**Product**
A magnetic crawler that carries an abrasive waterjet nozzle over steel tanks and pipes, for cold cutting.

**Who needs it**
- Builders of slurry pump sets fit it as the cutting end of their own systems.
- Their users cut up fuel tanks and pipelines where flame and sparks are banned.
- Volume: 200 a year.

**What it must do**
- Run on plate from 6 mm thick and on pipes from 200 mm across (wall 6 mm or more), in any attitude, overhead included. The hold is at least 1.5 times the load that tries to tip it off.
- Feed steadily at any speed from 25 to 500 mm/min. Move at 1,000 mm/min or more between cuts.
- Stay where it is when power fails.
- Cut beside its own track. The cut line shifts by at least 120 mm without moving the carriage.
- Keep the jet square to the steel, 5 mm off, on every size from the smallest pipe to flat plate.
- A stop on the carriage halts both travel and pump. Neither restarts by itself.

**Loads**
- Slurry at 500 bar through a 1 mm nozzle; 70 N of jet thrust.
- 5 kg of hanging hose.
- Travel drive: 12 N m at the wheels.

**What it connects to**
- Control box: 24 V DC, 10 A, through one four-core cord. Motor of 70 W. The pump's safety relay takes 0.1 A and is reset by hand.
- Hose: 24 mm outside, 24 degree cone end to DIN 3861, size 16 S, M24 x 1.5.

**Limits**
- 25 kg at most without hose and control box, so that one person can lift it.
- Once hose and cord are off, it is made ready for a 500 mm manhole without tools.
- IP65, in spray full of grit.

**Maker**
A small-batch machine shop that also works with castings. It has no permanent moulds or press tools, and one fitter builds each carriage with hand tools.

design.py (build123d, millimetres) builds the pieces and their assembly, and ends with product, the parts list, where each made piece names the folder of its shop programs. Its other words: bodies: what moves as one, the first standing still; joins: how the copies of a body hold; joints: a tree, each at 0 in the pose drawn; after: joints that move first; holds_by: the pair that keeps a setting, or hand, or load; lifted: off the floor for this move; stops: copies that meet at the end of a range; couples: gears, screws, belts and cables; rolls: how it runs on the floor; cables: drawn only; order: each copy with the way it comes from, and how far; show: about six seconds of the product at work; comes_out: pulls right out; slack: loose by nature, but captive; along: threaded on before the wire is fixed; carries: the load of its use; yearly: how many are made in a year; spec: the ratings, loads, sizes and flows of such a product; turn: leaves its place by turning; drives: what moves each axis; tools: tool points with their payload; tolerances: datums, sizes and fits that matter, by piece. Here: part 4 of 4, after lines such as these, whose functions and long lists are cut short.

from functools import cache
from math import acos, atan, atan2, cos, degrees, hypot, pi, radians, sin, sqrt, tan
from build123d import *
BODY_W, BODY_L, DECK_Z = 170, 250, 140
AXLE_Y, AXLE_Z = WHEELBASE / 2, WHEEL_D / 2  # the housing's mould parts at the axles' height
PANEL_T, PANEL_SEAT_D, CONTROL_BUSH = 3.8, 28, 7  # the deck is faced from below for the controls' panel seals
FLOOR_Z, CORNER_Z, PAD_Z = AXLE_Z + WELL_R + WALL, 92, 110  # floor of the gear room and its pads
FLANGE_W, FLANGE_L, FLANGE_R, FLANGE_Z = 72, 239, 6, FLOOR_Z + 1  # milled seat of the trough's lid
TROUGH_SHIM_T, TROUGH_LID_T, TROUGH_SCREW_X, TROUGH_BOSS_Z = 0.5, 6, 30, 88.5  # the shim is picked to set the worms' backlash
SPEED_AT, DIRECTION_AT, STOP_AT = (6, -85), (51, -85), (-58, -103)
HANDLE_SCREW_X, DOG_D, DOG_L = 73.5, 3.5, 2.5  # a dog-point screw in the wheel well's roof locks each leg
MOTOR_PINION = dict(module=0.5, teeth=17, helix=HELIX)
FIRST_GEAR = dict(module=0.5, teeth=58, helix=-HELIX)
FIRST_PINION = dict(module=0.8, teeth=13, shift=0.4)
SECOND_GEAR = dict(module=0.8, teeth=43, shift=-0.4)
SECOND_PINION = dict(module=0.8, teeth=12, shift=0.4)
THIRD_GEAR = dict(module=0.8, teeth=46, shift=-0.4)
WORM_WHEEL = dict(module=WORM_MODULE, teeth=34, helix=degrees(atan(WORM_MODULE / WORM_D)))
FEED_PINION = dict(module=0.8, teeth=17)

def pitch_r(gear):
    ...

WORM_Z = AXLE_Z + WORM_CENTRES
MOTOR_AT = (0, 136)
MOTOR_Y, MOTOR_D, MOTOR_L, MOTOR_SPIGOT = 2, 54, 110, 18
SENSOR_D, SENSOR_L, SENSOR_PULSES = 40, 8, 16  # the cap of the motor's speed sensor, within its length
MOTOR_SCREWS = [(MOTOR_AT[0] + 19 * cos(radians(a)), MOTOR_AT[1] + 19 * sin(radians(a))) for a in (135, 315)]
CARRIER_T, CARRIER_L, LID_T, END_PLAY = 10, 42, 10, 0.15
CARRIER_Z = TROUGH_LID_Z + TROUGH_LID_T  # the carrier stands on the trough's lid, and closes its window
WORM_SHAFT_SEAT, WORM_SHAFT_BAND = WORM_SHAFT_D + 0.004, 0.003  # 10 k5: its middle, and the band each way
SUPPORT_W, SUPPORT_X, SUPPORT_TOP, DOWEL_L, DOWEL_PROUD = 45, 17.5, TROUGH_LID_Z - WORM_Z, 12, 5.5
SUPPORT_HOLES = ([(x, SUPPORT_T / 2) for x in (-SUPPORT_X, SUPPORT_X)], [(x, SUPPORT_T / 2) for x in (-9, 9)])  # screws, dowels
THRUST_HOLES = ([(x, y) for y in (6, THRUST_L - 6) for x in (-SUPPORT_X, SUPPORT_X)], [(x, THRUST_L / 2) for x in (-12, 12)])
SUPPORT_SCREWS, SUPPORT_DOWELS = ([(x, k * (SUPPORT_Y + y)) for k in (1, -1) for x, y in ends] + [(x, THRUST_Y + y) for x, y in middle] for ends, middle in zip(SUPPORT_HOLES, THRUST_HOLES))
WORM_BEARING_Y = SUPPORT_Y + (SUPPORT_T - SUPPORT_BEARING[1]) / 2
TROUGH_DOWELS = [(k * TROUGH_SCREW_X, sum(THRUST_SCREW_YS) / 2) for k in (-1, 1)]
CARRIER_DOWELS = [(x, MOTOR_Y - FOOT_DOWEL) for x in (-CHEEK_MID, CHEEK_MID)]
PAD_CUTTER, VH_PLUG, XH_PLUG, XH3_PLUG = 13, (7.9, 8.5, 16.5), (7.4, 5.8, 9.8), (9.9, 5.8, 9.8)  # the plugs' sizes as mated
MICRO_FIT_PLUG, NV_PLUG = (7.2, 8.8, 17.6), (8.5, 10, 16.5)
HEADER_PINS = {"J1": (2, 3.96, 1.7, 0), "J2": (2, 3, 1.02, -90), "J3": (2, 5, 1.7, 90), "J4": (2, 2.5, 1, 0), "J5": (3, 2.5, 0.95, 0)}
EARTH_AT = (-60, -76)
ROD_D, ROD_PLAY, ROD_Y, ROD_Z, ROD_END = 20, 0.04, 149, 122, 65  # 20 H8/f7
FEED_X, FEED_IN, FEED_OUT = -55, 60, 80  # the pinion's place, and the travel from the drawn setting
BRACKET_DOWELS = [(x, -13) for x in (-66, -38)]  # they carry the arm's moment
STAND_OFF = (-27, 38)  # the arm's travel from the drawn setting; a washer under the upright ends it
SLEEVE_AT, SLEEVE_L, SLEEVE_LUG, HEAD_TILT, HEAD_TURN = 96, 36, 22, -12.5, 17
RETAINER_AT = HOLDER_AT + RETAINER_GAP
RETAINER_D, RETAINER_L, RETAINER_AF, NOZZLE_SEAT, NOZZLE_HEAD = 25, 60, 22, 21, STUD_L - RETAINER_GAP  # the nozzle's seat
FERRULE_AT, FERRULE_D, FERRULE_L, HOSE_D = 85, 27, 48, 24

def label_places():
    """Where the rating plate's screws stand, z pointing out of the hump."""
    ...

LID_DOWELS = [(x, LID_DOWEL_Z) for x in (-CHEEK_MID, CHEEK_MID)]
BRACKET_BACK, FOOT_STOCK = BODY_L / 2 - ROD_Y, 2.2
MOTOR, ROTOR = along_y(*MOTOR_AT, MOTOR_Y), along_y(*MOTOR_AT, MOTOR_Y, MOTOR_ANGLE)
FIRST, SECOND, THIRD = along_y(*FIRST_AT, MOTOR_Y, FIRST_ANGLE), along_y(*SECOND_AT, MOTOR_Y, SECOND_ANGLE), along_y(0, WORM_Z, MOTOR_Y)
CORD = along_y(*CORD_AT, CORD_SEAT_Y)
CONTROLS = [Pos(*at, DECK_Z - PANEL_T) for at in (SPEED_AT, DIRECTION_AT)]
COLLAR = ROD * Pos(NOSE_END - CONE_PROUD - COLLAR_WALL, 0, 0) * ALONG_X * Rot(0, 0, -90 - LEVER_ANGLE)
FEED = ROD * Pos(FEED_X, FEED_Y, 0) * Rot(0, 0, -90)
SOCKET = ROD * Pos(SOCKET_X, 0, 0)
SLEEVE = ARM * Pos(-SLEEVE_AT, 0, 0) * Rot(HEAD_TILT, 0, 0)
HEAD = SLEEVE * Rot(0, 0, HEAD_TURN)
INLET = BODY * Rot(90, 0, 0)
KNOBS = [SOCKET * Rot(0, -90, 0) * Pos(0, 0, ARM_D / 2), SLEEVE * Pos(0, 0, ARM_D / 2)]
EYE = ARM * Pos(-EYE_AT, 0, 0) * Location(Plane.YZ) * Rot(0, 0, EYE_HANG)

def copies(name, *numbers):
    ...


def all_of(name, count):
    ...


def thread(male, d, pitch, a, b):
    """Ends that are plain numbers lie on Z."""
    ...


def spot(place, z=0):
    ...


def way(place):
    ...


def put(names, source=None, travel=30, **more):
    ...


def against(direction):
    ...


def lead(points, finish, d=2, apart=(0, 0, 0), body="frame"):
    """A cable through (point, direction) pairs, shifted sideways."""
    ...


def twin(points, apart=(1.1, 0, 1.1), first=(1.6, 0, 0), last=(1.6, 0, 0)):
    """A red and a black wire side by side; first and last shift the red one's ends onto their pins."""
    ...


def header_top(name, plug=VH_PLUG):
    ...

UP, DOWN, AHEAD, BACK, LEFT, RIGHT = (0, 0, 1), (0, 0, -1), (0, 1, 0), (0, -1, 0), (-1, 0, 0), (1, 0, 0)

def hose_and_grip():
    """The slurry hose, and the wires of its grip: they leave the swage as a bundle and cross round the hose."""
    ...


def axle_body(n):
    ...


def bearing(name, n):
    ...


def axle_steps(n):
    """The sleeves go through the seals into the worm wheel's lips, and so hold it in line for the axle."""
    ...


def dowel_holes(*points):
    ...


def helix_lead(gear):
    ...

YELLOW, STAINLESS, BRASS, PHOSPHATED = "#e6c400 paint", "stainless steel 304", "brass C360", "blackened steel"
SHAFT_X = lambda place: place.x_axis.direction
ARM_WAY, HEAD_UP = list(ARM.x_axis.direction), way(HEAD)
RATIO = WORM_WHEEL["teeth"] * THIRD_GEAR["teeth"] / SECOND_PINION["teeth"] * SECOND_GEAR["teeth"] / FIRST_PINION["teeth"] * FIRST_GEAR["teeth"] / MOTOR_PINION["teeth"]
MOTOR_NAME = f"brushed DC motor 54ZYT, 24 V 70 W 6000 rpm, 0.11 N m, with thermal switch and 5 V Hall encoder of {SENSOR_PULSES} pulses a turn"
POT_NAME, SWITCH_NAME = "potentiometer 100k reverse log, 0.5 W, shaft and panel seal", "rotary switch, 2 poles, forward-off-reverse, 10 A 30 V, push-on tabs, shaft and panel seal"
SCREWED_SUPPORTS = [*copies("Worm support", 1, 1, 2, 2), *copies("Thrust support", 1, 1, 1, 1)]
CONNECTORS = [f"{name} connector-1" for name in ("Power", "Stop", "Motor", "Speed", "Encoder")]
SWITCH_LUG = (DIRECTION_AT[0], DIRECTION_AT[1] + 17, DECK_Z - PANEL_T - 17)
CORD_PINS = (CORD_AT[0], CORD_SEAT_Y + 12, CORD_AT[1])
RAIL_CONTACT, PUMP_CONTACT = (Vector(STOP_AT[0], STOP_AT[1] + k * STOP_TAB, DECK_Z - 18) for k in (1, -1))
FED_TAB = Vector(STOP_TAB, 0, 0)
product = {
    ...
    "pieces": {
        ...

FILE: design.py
        **{f"Thrust bearing {part} ring": {"bought": "double-row angular contact ball bearing 3200 10x30x14", "material": "bearing steel 100Cr6", "grams": grams}
           for part, grams in (("inner", 16), ("outer", 35))},
        **{f"Shaft bearing {part} ring": {"bought": "shielded ball bearing 696-2Z C3 6x15x5", "material": "bearing steel 100Cr6", "grams": grams}
           for part, grams in (("inner", 1.2), ("outer", 2.7))},
        "Handle screw": {"bought": "dog-point set screw ISO 4028 M5x10", "material": STAINLESS, "grams": 1.1, "threads": [thread(True, 5, 0.8, 0, DOG_L - 10)]},
        "Rod bush": {"bought": "plastic plain bush 20x22x15, for dry and wet running", "material": "acetal (POM)", "finish": "dark grey plastic", "grams": 1.4},
        "Wheel key": {"bought": "parallel key DIN 6885 A 6x6x32", "material": "stainless steel 316", "grams": 8.7},
        "Worm wheel key": {"bought": "parallel key DIN 6885 A 6x6x22", "material": "stainless steel 316", "grams": 5.9},
        "Ring magnet": {"bought": "ring magnet NdFeB N42 80x40x15, axial, nickel plated", "finish": "nickel", "grams": 424},
        "Lip seal": {"bought": "rotary shaft seal TC 35x45x7 with stainless garter spring and dust lip", "material": "rubber NBR", "finish": "black rubber", "grams": 10},
        "Flinger seal": {"bought": "axial shaft seal RB 30x47x4.5 in a stainless shell", "material": "rubber NBR", "finish": "black rubber", "grams": 9},
        "Motor": {"bought": MOTOR_NAME, "finish": "black paint", "grams": 1100,
                  "threads": [thread(False, 4, 0.7, (x - MOTOR_AT[0], y - MOTOR_AT[1], 0), (x - MOTOR_AT[0], y - MOTOR_AT[1], -8)) for x, y in MOTOR_SCREWS]},
        "Motor rotor": {"bought": MOTOR_NAME, "material": "steel C45", "grams": 25},  # the shaft alone: the armature's mass counts with the case
        "Power connector": {"bought": "JST VH header and keyed plug, 2 pins, 10 A", "finish": "white plastic", "grams": 1.5},
        "Stop connector": {"bought": "Molex Micro-Fit 3.0 header 43045-0212 and keyed plug, 2 pins, 8.5 A", "finish": "black plastic", "grams": 1.2},
        "Motor connector": {"bought": "JST NV header and keyed plug, 2 pins, 10 A", "finish": "white plastic", "grams": 1.8},
        "Speed connector": {"bought": "JST XH header and keyed plug, 2 pins", "finish": "white plastic", "grams": 0.6},
        "Encoder connector": {"bought": "JST XH header and keyed plug, 3 pins", "finish": "white plastic", "grams": 0.8},
        "Earth lug": {"bought": "ring terminal M3", "material": "copper", "grams": 0.5},
        "Potentiometer": {"bought": POT_NAME, "finish": "black plastic", "grams": 14, "threads": [thread(True, 9, 0.75, 0, CONTROL_BUSH)]},
        "Potentiometer shaft": {"bought": POT_NAME, "material": BRASS, "grams": 4},
        "Reversing switch": {"bought": SWITCH_NAME, "finish": "black plastic", "grams": 26, "threads": [thread(True, 9, 0.75, 0, CONTROL_BUSH)]},
        "Reversing switch shaft": {"bought": SWITCH_NAME, "material": BRASS, "grams": 4},
        "Control nut": {"bought": "panel nut M9x0.75", "material": BRASS, "grams": 0.7, "threads": [thread(False, 9, 0.75, 0, 2)]},
        "Stop button": {"bought": "latching stop button with panel seal, 2 break contacts 5 A 30 V", "finish": "black plastic", "grams": 7, "threads": [thread(True, 10, 0.75, 0, -10)]},
        "Stop button nut": {"bought": "panel nut M10x0.75", "material": BRASS, "grams": 1, "threads": [thread(False, 10, 0.75, 0, 2)]},
        "Cord socket": {"bought": "flanged round socket, 4 pins, keyed, IP67 mated or open, 10 A", "finish": "brass", "grams": 28, "threads": [thread(True, 20, 1, 3, 13)]},
        "Cord plug": {"bought": "round cable plug with gland, 4 pins, keyed, IP67, 10 A", "finish": "brass", "grams": 55, "threads": [thread(False, 20, 1, 7, 13)]},
        "Dust cap": {"bought": "tethered dust cap for a 20 mm cable plug", "material": "rubber EPDM", "finish": "black rubber", "grams": 2.5},
        "Nozzle": {"bought": "boron carbide slurry nozzle in a steel jacket, bore 1.0 mm", "finish": "dark grey", "grams": 14},
        "Collar shim": {"bought": "shim ring DIN 988 10x16x0.5", "material": STAINLESS, "grams": 0.5},
        "Support shim": {"bought": "shim ring DIN 988 22x30x0.5", "material": STAINLESS, "grams": 1.3},
        "Head shim": {"bought": "shim ring DIN 988 12x18x0.5", "material": STAINLESS, "grams": 0.6},
        "Hose nipple": {"bought": "hose nipple DKOS 16 S, DN 12, 630 bar", "material": "stainless steel 316", "grams": 70},
        "Ferrule": {"bought": "crimp ferrule DN 12", "material": "stainless steel 316", "grams": 50},
        "Grip eye": {"bought": "hose whip sock for 24 mm: rope eye and swaged sleeve", "material": STAINLESS, "grams": 85},
    },
    "bodies": {
        "frame": ["Housing-1"],
        "front axle": axle_body(1),
        "rear axle": axle_body(2),
        "worm shaft": ["Worm shaft-1", "Third gear-1", *all_of("Worm", 2), *all_of("Thrust collar", 2), *all_of("Worm shaft pin", 5), *all_of("Worm bearing inner ring", 2), "Thrust bearing inner ring-1", "Collar shim-1"],
        "second shaft": ["Second countershaft-1", "Second gear-1", "Gear pin-2", *copies("Shaft bearing inner ring", 2, 4)],
        "first shaft": ["First countershaft-1", "First gear-1", "Gear pin-1", *copies("Shaft bearing inner ring", 1, 3)],
        "rotor": ["Motor rotor-1", "Motor pinion-1", "Pinion pin-1"],
        "speed knob": ["Potentiometer shaft-1", "Speed knob-1", "Knob screw-1"],
        "direction knob": ["Reversing switch shaft-1", "Direction knob-1", "Knob screw-2"],
        "lock collar": ["Lock collar-1", "Lock lever-1"],
        "feed knob": ["Feed pinion-1", "Feed knob-1", "Feed knob pin-1"],
        "cross rod": ["Cross rod-1", "Arm socket-1", "Socket pin-1"],
        "socket knob": ["Socket knob-1"],
        "arm": ["Upright-1", "Outrigger-1", "End washer-5", "Upright screw-1", "Eye washer-1", "Lock nut-1", "Dome nut-1"],
        "grip eye": ["Grip eye-1"],
        "sleeve knob": ["Sleeve knob-1"],
        "head": ["Head sleeve-1", "Head shim-1", "Head plug-1", "Head body-1", *all_of("Port seal", 3), "Nozzle holder-1", "Nozzle seal-1", "Nozzle-1", "Nozzle retainer-1",
                 "Hose adapter-1", "Union nut-1", "Hose nipple-1", "Nipple seal-1", "Ferrule-1"],
    },
    "joins": [
        ["Cover gasket-1", "Housing-1", "glue"], *([f"Seam gasket-{n}", "Middle cover-1", "glue"] for n in (1, 2)),
        *([f"Lip seal-{n}", "Housing-1", "press"] for n in range(1, 5)),
        *([f"Axle bearing inner ring-{n}", f"Axle-{(n + 1) // 2}", "press"] for n in range(1, 5)),
        *([f"Flinger seal-{n}", f"Flinger sleeve-{n}", "press"] for n in range(1, 5)),
        *([f"Axle screw-{n}", f"Axle-{(n + 1) // 2}", "glue"] for n in range(1, 5)),
        *([c, "Motor-1", "glue"] for c in all_of("Motor screw", 2)),
        *([c, "Housing-1", "glue"] for name, count in (("Trough screw", 10), ("Handle screw", 4), ("Drain plug", 2), ("Scraper screw", 8), ("Socket screw", 3), ("Test port screw", 1), ("Handle", 2), ("Rod bracket", 1))
          for c in all_of(name, count)),
        *([f"Support screw-{n}", support, "glue"] for n, support in enumerate(SCREWED_SUPPORTS, 1)),
        *([c, "Trough lid-1", "glue"] for c in all_of("Carrier screw", 4)), *([c, "Thrust support-1", "glue"] for c in all_of("Thrust cap screw", 2)),
        ["Upright screw-1", "Upright-1", "glue"], ["Lock lever-1", "Lock collar-1", "glue"], ["Head plug-1", "Head sleeve-1", "glue"], ["Cross rod-1", "Arm socket-1", "glue"],
        # Bonded in the wheel's jig
        *([f"Ring magnet-{(n + 1) // 2}", f"Pole disc-{n}", "glue"] for n in range(1, 9)),
        *([f"Guard ring-{n}", f"Ring magnet-{n}", "glue"] for n in range(1, 5)),
        # Pressed
        *([f"Bracket dowel-{n}", "Housing-1", "press"] for n in (1, 2)),
        *([f"Worm shaft pin-{n}", hub, "press"] for n, hub in enumerate(("Worm-1", "Third gear-1", "Worm-2", *all_of("Thrust collar", 2)), 1)),
        *([c, "Worm shaft-1", "press"] for c in (*all_of("Worm bearing inner ring", 2), "Thrust bearing inner ring-1")),
        *([f"Support dowel-{n}", support, "press"] for n, support in enumerate(SCREWED_SUPPORTS[: len(SUPPORT_DOWELS)], 1)),
        *([f"Shaft bearing inner ring-{n}", ("Second countershaft-1", "First countershaft-1")[n % 2], "press"] for n in range(1, 5)),
        *([f"Lid dowel-{n}", "Gear carrier-1", "press"] for n in (1, 2)),
        *([f"{name}-{n}", seat, "press"] for name, seat in (("Trough dowel", "Housing-1"), ("Carrier dowel", "Trough lid-1"), ("Rod bush", "Rod bracket-1")) for n in (1, 2)),
        ["Gear pin-1", "First gear-1", "press"], ["Gear pin-2", "Second gear-1", "press"], ["Pinion pin-1", "Motor pinion-1", "press"],
        *([c, "Speed board-1", "solder"] for c in CONNECTORS),
        ["Feed knob pin-1", "Feed pinion-1", "press"],
        ["Socket pin-1", "Arm socket-1", "press"], ["Socket pin-1", "Cross rod-1", "press"],
        ["Upright-1", "Outrigger-1", "weld"],  # TIG, ground flush
        ["Dust cap-1", "Cord plug-1", "press"],  # its rubber ring is stretched into a groove
        ["Ferrule-1", "Hose nipple-1", "crimp"],
    ],

    "joints": [
        {"name": "travel", "type": "hinge", "on": "frame", "moves": "rear axle", "at": [0, -AXLE_Y, AXLE_Z], "axis": LEFT},
        {"name": "front axle", "type": "hinge", "on": "frame", "moves": "front axle", "at": [0, AXLE_Y, AXLE_Z], "axis": LEFT},
        {"name": "worm shaft", "type": "hinge", "on": "frame", "moves": "worm shaft", "at": [0, 0, WORM_Z], "axis": BACK},
        {"name": "second shaft", "type": "hinge", "on": "frame", "moves": "second shaft", "at": spot(SECOND, 20), "axis": BACK},
        {"name": "first shaft", "type": "hinge", "on": "frame", "moves": "first shaft", "at": spot(FIRST, 20), "axis": BACK},
        {"name": "rotor", "type": "hinge", "on": "frame", "moves": "rotor", "at": spot(MOTOR), "axis": BACK},
        {"name": "speed", "type": "hinge", "on": "frame", "moves": "speed knob", "at": spot(CONTROLS[0]), "axis": UP, "range": [-150, 150], "holds_by": ["Potentiometer-1", "Potentiometer shaft-1"]},
        {"name": "direction", "type": "hinge", "on": "frame", "moves": "direction knob", "at": spot(CONTROLS[1]), "axis": UP, "range": [-45, 45], "holds_by": ["Reversing switch-1", "Reversing switch shaft-1"]},
        {"name": "rod lock", "type": "screw", "on": "frame", "moves": "lock collar", "at": spot(COLLAR), "axis": RIGHT, "pitch": 1.5, "range": [-2340, 0], "comes_out": True},
        {"name": "cross slide", "type": "slide", "on": "frame", "moves": "cross rod", "at": [FEED_X, ROD_Y, ROD_Z], "axis": RIGHT, "range": [-FEED_OUT, FEED_IN],
         "after": {"rod lock": -45}, "holds_by": ["Cone ring-1", "Cross rod-1"]},
        {"name": "feed", "type": "hinge", "on": "frame", "moves": "feed knob", "at": spot(FEED), "axis": UP},
        {"name": "socket clamp", "type": "screw", "on": "cross rod", "moves": "socket knob", "at": spot(KNOBS[0]), "axis": way(KNOBS[0]), "pitch": 1.25, "range": [0, 3240], "comes_out": True},
        # The nozzle goes below the wheels to reach a pipe that falls away under it; the carriage stays on the pipe
        {"name": "stand-off", "type": "turn-slide", "on": "cross rod", "moves": "arm", "at": spot(SOCKET), "axis": UP, "range": {"slide": list(STAND_OFF), "turn": [-90, 20]},
         "after": {"socket clamp": 180}, "lifted": True, "holds_by": ["Socket knob-1", "Upright-1"]},
        {"name": "grip eye", "type": "hinge", "on": "arm", "moves": "grip eye", "at": spot(EYE), "axis": ARM_WAY, "slack": True},
        {"name": "sleeve clamp", "type": "screw", "on": "head", "moves": "sleeve knob", "at": spot(KNOBS[1]), "axis": way(KNOBS[1]), "pitch": 1.25, "range": [0, 3240], "comes_out": True},
        {"name": "head", "type": "turn-slide", "on": "arm", "moves": "head", "at": spot(SLEEVE), "axis": ARM_WAY, "range": {"slide": [-24, 31.9], "turn": [-45 - HEAD_TILT, 45 - HEAD_TILT]},
         "after": {"sleeve clamp": 180, "socket clamp": 180, "stand-off.slide": 10}, "holds_by": ["Sleeve knob-1", "Outrigger-1"]},
    ],
    "stops": [
        *({"joint": "cross slide", "at": at, "between": ["Cross rod-1", "Guide key-1"]} for at in (-FEED_OUT, FEED_IN)),
        {"joint": "stand-off.slide", "at": STAND_OFF[0], "between": ["Outrigger-1", "Socket knob-1"]},
        {"joint": "stand-off.slide", "at": STAND_OFF[1], "between": ["End washer-5", "Arm socket-1"]},
    ],
    "couples": [
        {"follows": "worm shaft", "drive": "travel", "ratio": WORM_WHEEL["teeth"], "between": ["Worm-2", "Worm wheel-2"]},
        {"follows": "front axle", "drive": "worm shaft", "ratio": 1 / WORM_WHEEL["teeth"], "between": ["Worm wheel-1", "Worm-1"]},
        {"follows": "second shaft", "drive": "worm shaft", "ratio": -THIRD_GEAR["teeth"] / SECOND_PINION["teeth"], "between": ["Second countershaft-1", "Third gear-1"]},
        {"follows": "first shaft", "drive": "second shaft", "ratio": -SECOND_GEAR["teeth"] / FIRST_PINION["teeth"], "between": ["First countershaft-1", "Second gear-1"]},
        {"follows": "rotor", "drive": "first shaft", "ratio": -FIRST_GEAR["teeth"] / MOTOR_PINION["teeth"], "between": ["Motor pinion-1", "First gear-1"]},
        {"follows": "feed", "drive": "cross slide", "ratio": degrees(1 / pitch_r(FEED_PINION)), "between": ["Feed pinion-1", "Cross rod-1"]},
    ],
    # Through its knurl and 0.2 mm of paint a wheel pulls 750 N on 6 mm plate, and 650 N on a pipe of 159 x 4.5, the least on which it is rated overhead.
    # There weight, hose and jet roll it with 82 N m, slide out, against 132 N m; on plate against 204 N m. Overhead it is tethered by a handle.
    "rolls": {"along": AHEAD, "wheels": [["front axle", "Pole disc-2"], ["travel", "Pole disc-6"]], "driven_by": "travel"},
    # The gearing is 1,471:1 and passes 41% of the motor's torque; the board's current limit sets the peak, and the worms lock with the power off.
    "drives": [{"joint": "travel", "by": ["Motor-1", "Motor rotor-1"], "rated": 24, "peak": 24, "speed": round(6000 * 6 / RATIO, 1), "brake": False}],
    "tools": [{"on": "Nozzle-1", "at": spot(HEAD, -RETAINER_AT - RETAINER_L - 1), "payload_kg": 5}],  # the hose, which hangs from the grip eye
    # Rails: 24 V DC (the control box gives 10 A) and earth, through the cord and its socket to J1, a 5 A fuse and a reverse block; 5 V, 8 mA from a linear regulator on the board.
    # Motor: from J3 through the reversing switch; the board limits its current to 1.6 A.
    # Encoder: J5, three cores (pulse, 5 V, ground). The board holds its pulse rate, and so the feed, from 20 to 1,190 mm/min; a dead encoder adds 200 mm/min at most.
    # Speed potentiometer: J4; an open lead stops the motor. Stop button: J2, in series with the whole 24 V rail; after a stop or a power cut the speed knob must go to zero first.
    # Red wires: J1 pin 1 (24 V), J2 pin 2 (from the fuse), J3 pin 1 (motor plus), J4 pin 2 (5 V); the black ones take the other pin.
    # Pump: a link feeds the stop button's second contact from the fuse, and the cord's fourth core goes from there to the pump's safety relay
    # (0.1 A, in the control box, reset by hand), so that the coasting motor can't hold the relay in after a stop.
    # When that drops, the pump stops and its pressure is dumped. There is no brake or fan, and the jet has no valve here.
    "cables": [
        lead([(spot(CORD, 47), BACK), ((-58, -198, 103), (-0.25, -1, -0.3)), ((-70, -240, 78), (-0.3, -1, -0.65)), ((-86, -282, 48), (-0.35, -1, -0.7))], "black rubber", 6.5),
        *twin([(CORD_PINS, AHEAD), ((-40, -93, 112), (1, 0.3, 0)), ((35, -86, 112), (1, 0.3, 0)), ((59, -55, 110), (0.1, 1, 0.1)), ((60, 5, 131), (0, 1, 0.3)), (header_top("J1"), DOWN)],
              apart=(-1.1, 0, -1.1), first=(-1.6, 0, 0), last=(-HEADER_PINS["J1"][1] / 2, 0, 0)),
        *twin([(RAIL_CONTACT, DOWN), ((-42, -85, 117), (1, 0.6, 0)), ((28, -68, 114), (1, 0.15, 0)), ((52, -48, 115), (0.05, 1, 0.1)), ((51.5, 5, 131), (0, 1, 0.3)), (header_top("J2", MICRO_FIT_PLUG), DOWN)],
              apart=(1.1, 0, -1.1), first=FED_TAB, last=(0, -1.5, 0)),
        *twin([(header_top("J3", NV_PLUG), UP), ((45, 6, 131.5), (0.5, -1, 0)), ((56, -24, 130), (0.1, -1, -0.1)), (Vector(SWITCH_LUG) - Vector(3.5, 0, 0), BACK)],
              apart=(0, -1.1, -1.1), first=(0, -2.5, 0)),
        *twin([(Vector(SWITCH_LUG) + Vector(3.5, 0, 0), AHEAD), ((64, -30, 124), (0.15, 1, 0.15)), ((65, 40, 130), AHEAD), ((45, 66, 131), (-1, 0.4, 0)), ((MOTOR_D / 2 - 1.6, 70, MOTOR_AT[1] - 3), LEFT)], last=(0, 0, 1.6)),
        *twin([(header_top("J4", XH_PLUG), UP), ((49, 100, 126), (0.5, -1, 0)), ((67, 30, 124), (0.05, -1, 0)), ((64, -40, 130), (-0.2, -1, 0)), ((30, -62, 131), (-1, -0.1, -0.1)),
               ((SPEED_AT[0], SPEED_AT[1] + 15, DECK_Z - PANEL_T - 10), (-0.5, -1, -0.3))]),
        lead([((SENSOR_D / 2 - 1, MOTOR_Y + MOTOR_L - SENSOR_L / 2, MOTOR_AT[1] - 5), RIGHT), ((45, 112, 131), (1, 0.1, 0)), (header_top("J5", XH3_PLUG), DOWN)], "grey plastic", 3),
        lead([(Vector(CORD_PINS) + Vector(-2, 0, 3), AHEAD), ((EARTH_AT[0], EARTH_AT[1] - 12, PAD_Z + 0.8), AHEAD)], "green plastic"),
        lead([(RAIL_CONTACT + FED_TAB, (1, 0.6, -0.6)), ((STOP_AT[0] + 8, STOP_AT[1], 120), BACK), (PUMP_CONTACT + FED_TAB, (-1, 0.6, 0.6))], "red plastic", 1),
        lead([(PUMP_CONTACT - FED_TAB, DOWN), ((-63, -94, 115), (-0.4, 1, 0.1)), ((-65, -82, 119), (0, 1, 0.5)), ((-57, -74, 123), RIGHT),
              ((-49, -83, 123), BACK), ((-51, -101, 116), (-0.15, -1, -0.5)), (Vector(CORD_PINS) + Vector(2, 0, 3), BACK)], "orange plastic"),
        *hose_and_grip(),
    ],
    "order": [
        put("Housing-1"), put(all_of("Drain plug", 2), DOWN, 10),
        put("Handle-1", LEFT), put("Handle-2", RIGHT), put(all_of("Handle screw", 4), DOWN, 100),
        {"group": "rod bracket", "steps": [put("Rod bracket-1"), put("Rod bush-1", RIGHT, 70), put("Rod bush-2", RIGHT)]},
        put(all_of("Bracket dowel", 2), AHEAD), put("@rod bracket", AHEAD), put(all_of("Bracket screw", 2), AHEAD, 70),
        *axle_steps(1), *axle_steps(2),
        put(all_of("Wheel scraper", 4), DOWN), put(all_of("Scraper screw", 8), DOWN),
        {"group": "thrust support", "steps": [put("Thrust support-1"), put("Support shim-1", BACK)]},
        {"group": "worm shaft", "steps": [
            put("Worm shaft-1"), put("Thrust collar-1", AHEAD, 100), put("Worm shaft pin-4", RIGHT), put(bearing("Thrust", 1), AHEAD, 90),
            put("Collar shim-1", AHEAD, 80), put("Thrust collar-2", AHEAD, 80), put("Worm shaft pin-5", RIGHT), put("@thrust support", AHEAD, 90),
            put("Thrust cap-1", BACK, 150), put(all_of("Thrust cap screw", 2), BACK), put("Third gear-1", BACK, 90), put("Worm shaft pin-2", RIGHT),
            *(step for n, end in ((1, AHEAD), (2, BACK)) for step in (
                put(f"Worm-{n}", end, 50), put(f"Worm shaft pin-{2 * n - 1}", RIGHT), put(bearing("Worm", n), end), put(f"Worm support-{n}", end))),
            put(all_of("Support dowel", 6), UP), put("Trough lid-1", UP), put(all_of("Support screw", 8), UP), put(all_of("Carrier dowel", 2), UP)]},
        put(all_of("Trough dowel", 2), UP), put("Trough shim-1", UP, 40), put("@worm shaft", UP, 80), put(all_of("Trough screw", 10), UP),
        {"group": "motor", "steps": [put(["Motor-1", "Motor rotor-1"]), put("Motor pinion-1", BACK), put("Pinion pin-1", SHAFT_X(ROTOR))]},
        *({"group": f"{name.lower()} shaft", "steps": [
            put(f"{name} countershaft-1"), put(f"{name} gear-1", AHEAD), put(f"Gear pin-{n}", SHAFT_X(place)), put(bearing("Shaft", n), AHEAD), put(bearing("Shaft", n + 2), BACK)]}
          for n, name, place in ((1, "First", FIRST), (2, "Second", SECOND))),
        {"group": "countershafts", "steps": [put("@first shaft"), put("@second shaft", (SECOND.position - FIRST.position).normalized())]},
        {"group": "gear carrier", "steps": [
            put("Gear carrier-1"), put(all_of("Lid dowel", 2), BACK), put("@countershafts", BACK, 50),
            put("@motor", AHEAD, lead=helix_lead(MOTOR_PINION), at=spot(MOTOR)), put(all_of("Motor screw", 2), BACK, 50),
            put("Carrier lid-1", BACK), put(all_of("Lid screw", 2), BACK)]},
        {"group": "board", "steps": [put("Speed board-1"), put(CONNECTORS, UP)]},
        put("@gear carrier", UP, 60), put(all_of("Carrier screw", 4), UP),
        put("@board", UP, 60), put(all_of("Board screw", 4), UP, 60), put("Earth lug-1", UP), put("Earth screw-1", UP),
        put("Socket seal-1", BACK), put("Cord socket-1", BACK), put(all_of("Socket screw", 3), BACK),
        {"group": "rear cover", "steps": [
            put("Rear cover-1"), put(["Potentiometer-1", "Potentiometer shaft-1"], DOWN), put(["Reversing switch-1", "Reversing switch shaft-1"], DOWN), put(all_of("Control nut", 2), UP),
            put(["Speed knob-1", "Direction knob-1"], UP), put(all_of("Knob screw", 2), RIGHT, 10), put("Stop button-1", UP), put("Stop button nut-1", DOWN)]},
        {"group": "middle cover", "steps": [
            put("Middle cover-1"), put("Seam gasket-1", AHEAD), put("Seam gasket-2", BACK), put("Rating plate-1", UP),
            *(put(f"Rating plate screw-{n}", way(place), 10) for n, place in enumerate(label_places(), 1))]},
        put("Cover gasket-1", UP, 50), put(all_of("Gasket stop", 12), UP),
        put("@middle cover", UP, 50), put("Front cover-1", path=[[0, 3, 0], [0, 0, 50]]), put("@rear cover", path=[[0, -3, 0], [0, 0, 50]]), put(all_of("Cover screw", 12), UP),
        put("Test port screw-1", BACK),
        {"group": "shield", "steps": [put("Shield backing-1"), put("Shield-1", LEFT), put(all_of("Shield rivet", 5), LEFT)]},
        put(all_of("Shield spacer", 3), LEFT, 10), put("@shield", LEFT, 70), put(all_of("Shield screw", 3), LEFT),
        {"group": "lock collar", "steps": [put("Lock collar-1"), put("Lock lever-1", SHAFT_X(COLLAR))]},
        put("Cone ring-1", LEFT), put("@lock collar", LEFT),
        {"group": "cross rod", "steps": [put("Cross rod-1"), put("Arm socket-1", LEFT), put("Socket pin-1", UP)]},
        put("@cross rod", LEFT, 180), put("Guide key-1", DOWN, 35), put("Guide screw-1", DOWN, 15), put("Guide nut-1", DOWN, 15),
        put("Feed pinion-1", UP, 40), put("Feed bush-1", UP), put("Feed knob-1", UP), put("Feed knob pin-1", AHEAD),
        {"group": "arm", "steps": [put("Upright-1"), put("Outrigger-1", against(ARM_WAY))]},
        put("@arm", UP, 80), put("Socket knob-1", LEFT, 20), put("End washer-5", DOWN), put("Upright screw-1", DOWN),
        {"group": "nozzle", "steps": [put("Nozzle retainer-1"), put("Nozzle-1", HEAD_UP, 70)]},
        # Each port's ring goes over a thimble into its stud's neck first.
        *({"group": stud.lower(), "steps": [put(f"{stud}-1"), put(f"Port seal-{n}", tip, 20)]}
          for n, stud, tip in ((1, "Head plug", against(HEAD_UP)), (2, "Nozzle holder", HEAD_UP), (3, "Hose adapter", against(way(INLET))))),
        {"group": "head", "steps": [
            put("Head body-1"), put("@head plug", HEAD_UP), put("@nozzle holder", against(HEAD_UP)), put("Nozzle seal-1", against(HEAD_UP)), put("@nozzle", against(HEAD_UP)),
            put("@hose adapter", way(INLET)), put("Head shim-1", HEAD_UP), put("Head sleeve-1", HEAD_UP)]},
        put("@head", against(ARM_WAY), 110), put("Sleeve knob-1", HEAD_UP, 20),
        {"group": "hose end", "steps": [put("Hose nipple-1"), put("Nipple seal-1", against(way(INLET)), 10), put("Union nut-1", way(INLET), 90), put("Ferrule-1", way(INLET), 60)]},
        put("@hose end", way(INLET)), put("Grip eye-1", against(ARM_WAY), 40), put("Eye washer-1", against(ARM_WAY)), put("Lock nut-1", against(ARM_WAY)), put("Dome nut-1", against(ARM_WAY)),
        {"group": "plug", "steps": [put("Cord plug-1"), put("Dust cap-1", BACK)]},
        put("@plug", BACK),
    ],
    "show": [
        {"move": {"rod lock": -45, "socket clamp": 180, "sleeve clamp": 180}, "seconds": 0.5},
        {"move": {"stand-off.slide": 25, "cross slide": -60}, "seconds": 1},
        {"move": {"head.turn": 45, "stand-off.turn": -25}, "seconds": 0.8},
        {"move": {"head.turn": 0, "stand-off.turn": 0}, "seconds": 0.7},
        {"move": {"stand-off.slide": 0}, "seconds": 0.4},
        {"move": {"rod lock": 0, "socket clamp": 0, "sleeve clamp": 0, "direction": 45, "speed": 120}, "seconds": 0.5},
        {"move": {"travel": 360}, "seconds": 3, "steady": True},
    ],
    # Each pair of dowel holes is reamed in one set-up on the mill.
    "tolerances": {
        "Gear carrier": dowel_holes(*((x, y, CARRIER_L - 4) for x, y in LID_DOWELS), *((x, CARRIER_Z + 4, MOTOR_Y - y) for x, y in CARRIER_DOWELS)),
        "Carrier lid": dowel_holes(*((x, y, LID_T / 2) for x, y in LID_DOWELS)),
        "Trough lid": dowel_holes(*((x, y, TROUGH_LID_T / 2) for x, y in TROUGH_DOWELS + SUPPORT_DOWELS + CARRIER_DOWELS)),
        "Worm support": dowel_holes(*((x, SUPPORT_TOP - 4, z) for x, z in SUPPORT_HOLES[1])),
        "Thrust support": dowel_holes(*((x, SUPPORT_TOP - 4, z) for x, z in THRUST_HOLES[1])),
        "Worm shaft": {"datums": [[WORM_SHAFT_SEAT / 2, 0, WORM_BEARING_Y]],
                       "features": [{"at": [WORM_SHAFT_SEAT / 2, 0, WORM_BEARING_Y], "size": [-WORM_SHAFT_BAND, WORM_SHAFT_BAND]}]},
        "Rod bracket": dowel_holes(*((x, BRACKET_BACK + 4, z) for x, z in BRACKET_DOWELS)),
        "Housing": dowel_holes(*((x, y, FLANGE_Z - 4) for x, y in TROUGH_DOWELS), *((x, BODY_L / 2 - 4, ROD_Z + z) for x, z in BRACKET_DOWELS)),
    },
    "carries": [{"on": ["Outrigger-1"], "newtons": 50}],
    "spec": {
        "grams": 16500, "volts": 24, "watts": 70, "ip": 65,
        "loads": [{"on": "Nozzle retainer-1", "newtons": 70, "way": HEAD_UP}, {"joint": "travel", "newton_metres": 12}, {"in": "Head body-1", "bar": 500}],
        "flows": [{"of": "water", "bar": 500, "in": spot(INLET, FERRULE_AT + FERRULE_L - 6), "out": spot(HEAD, 2 - RETAINER_AT - RETAINER_L), "bore": 1}],
    },
}
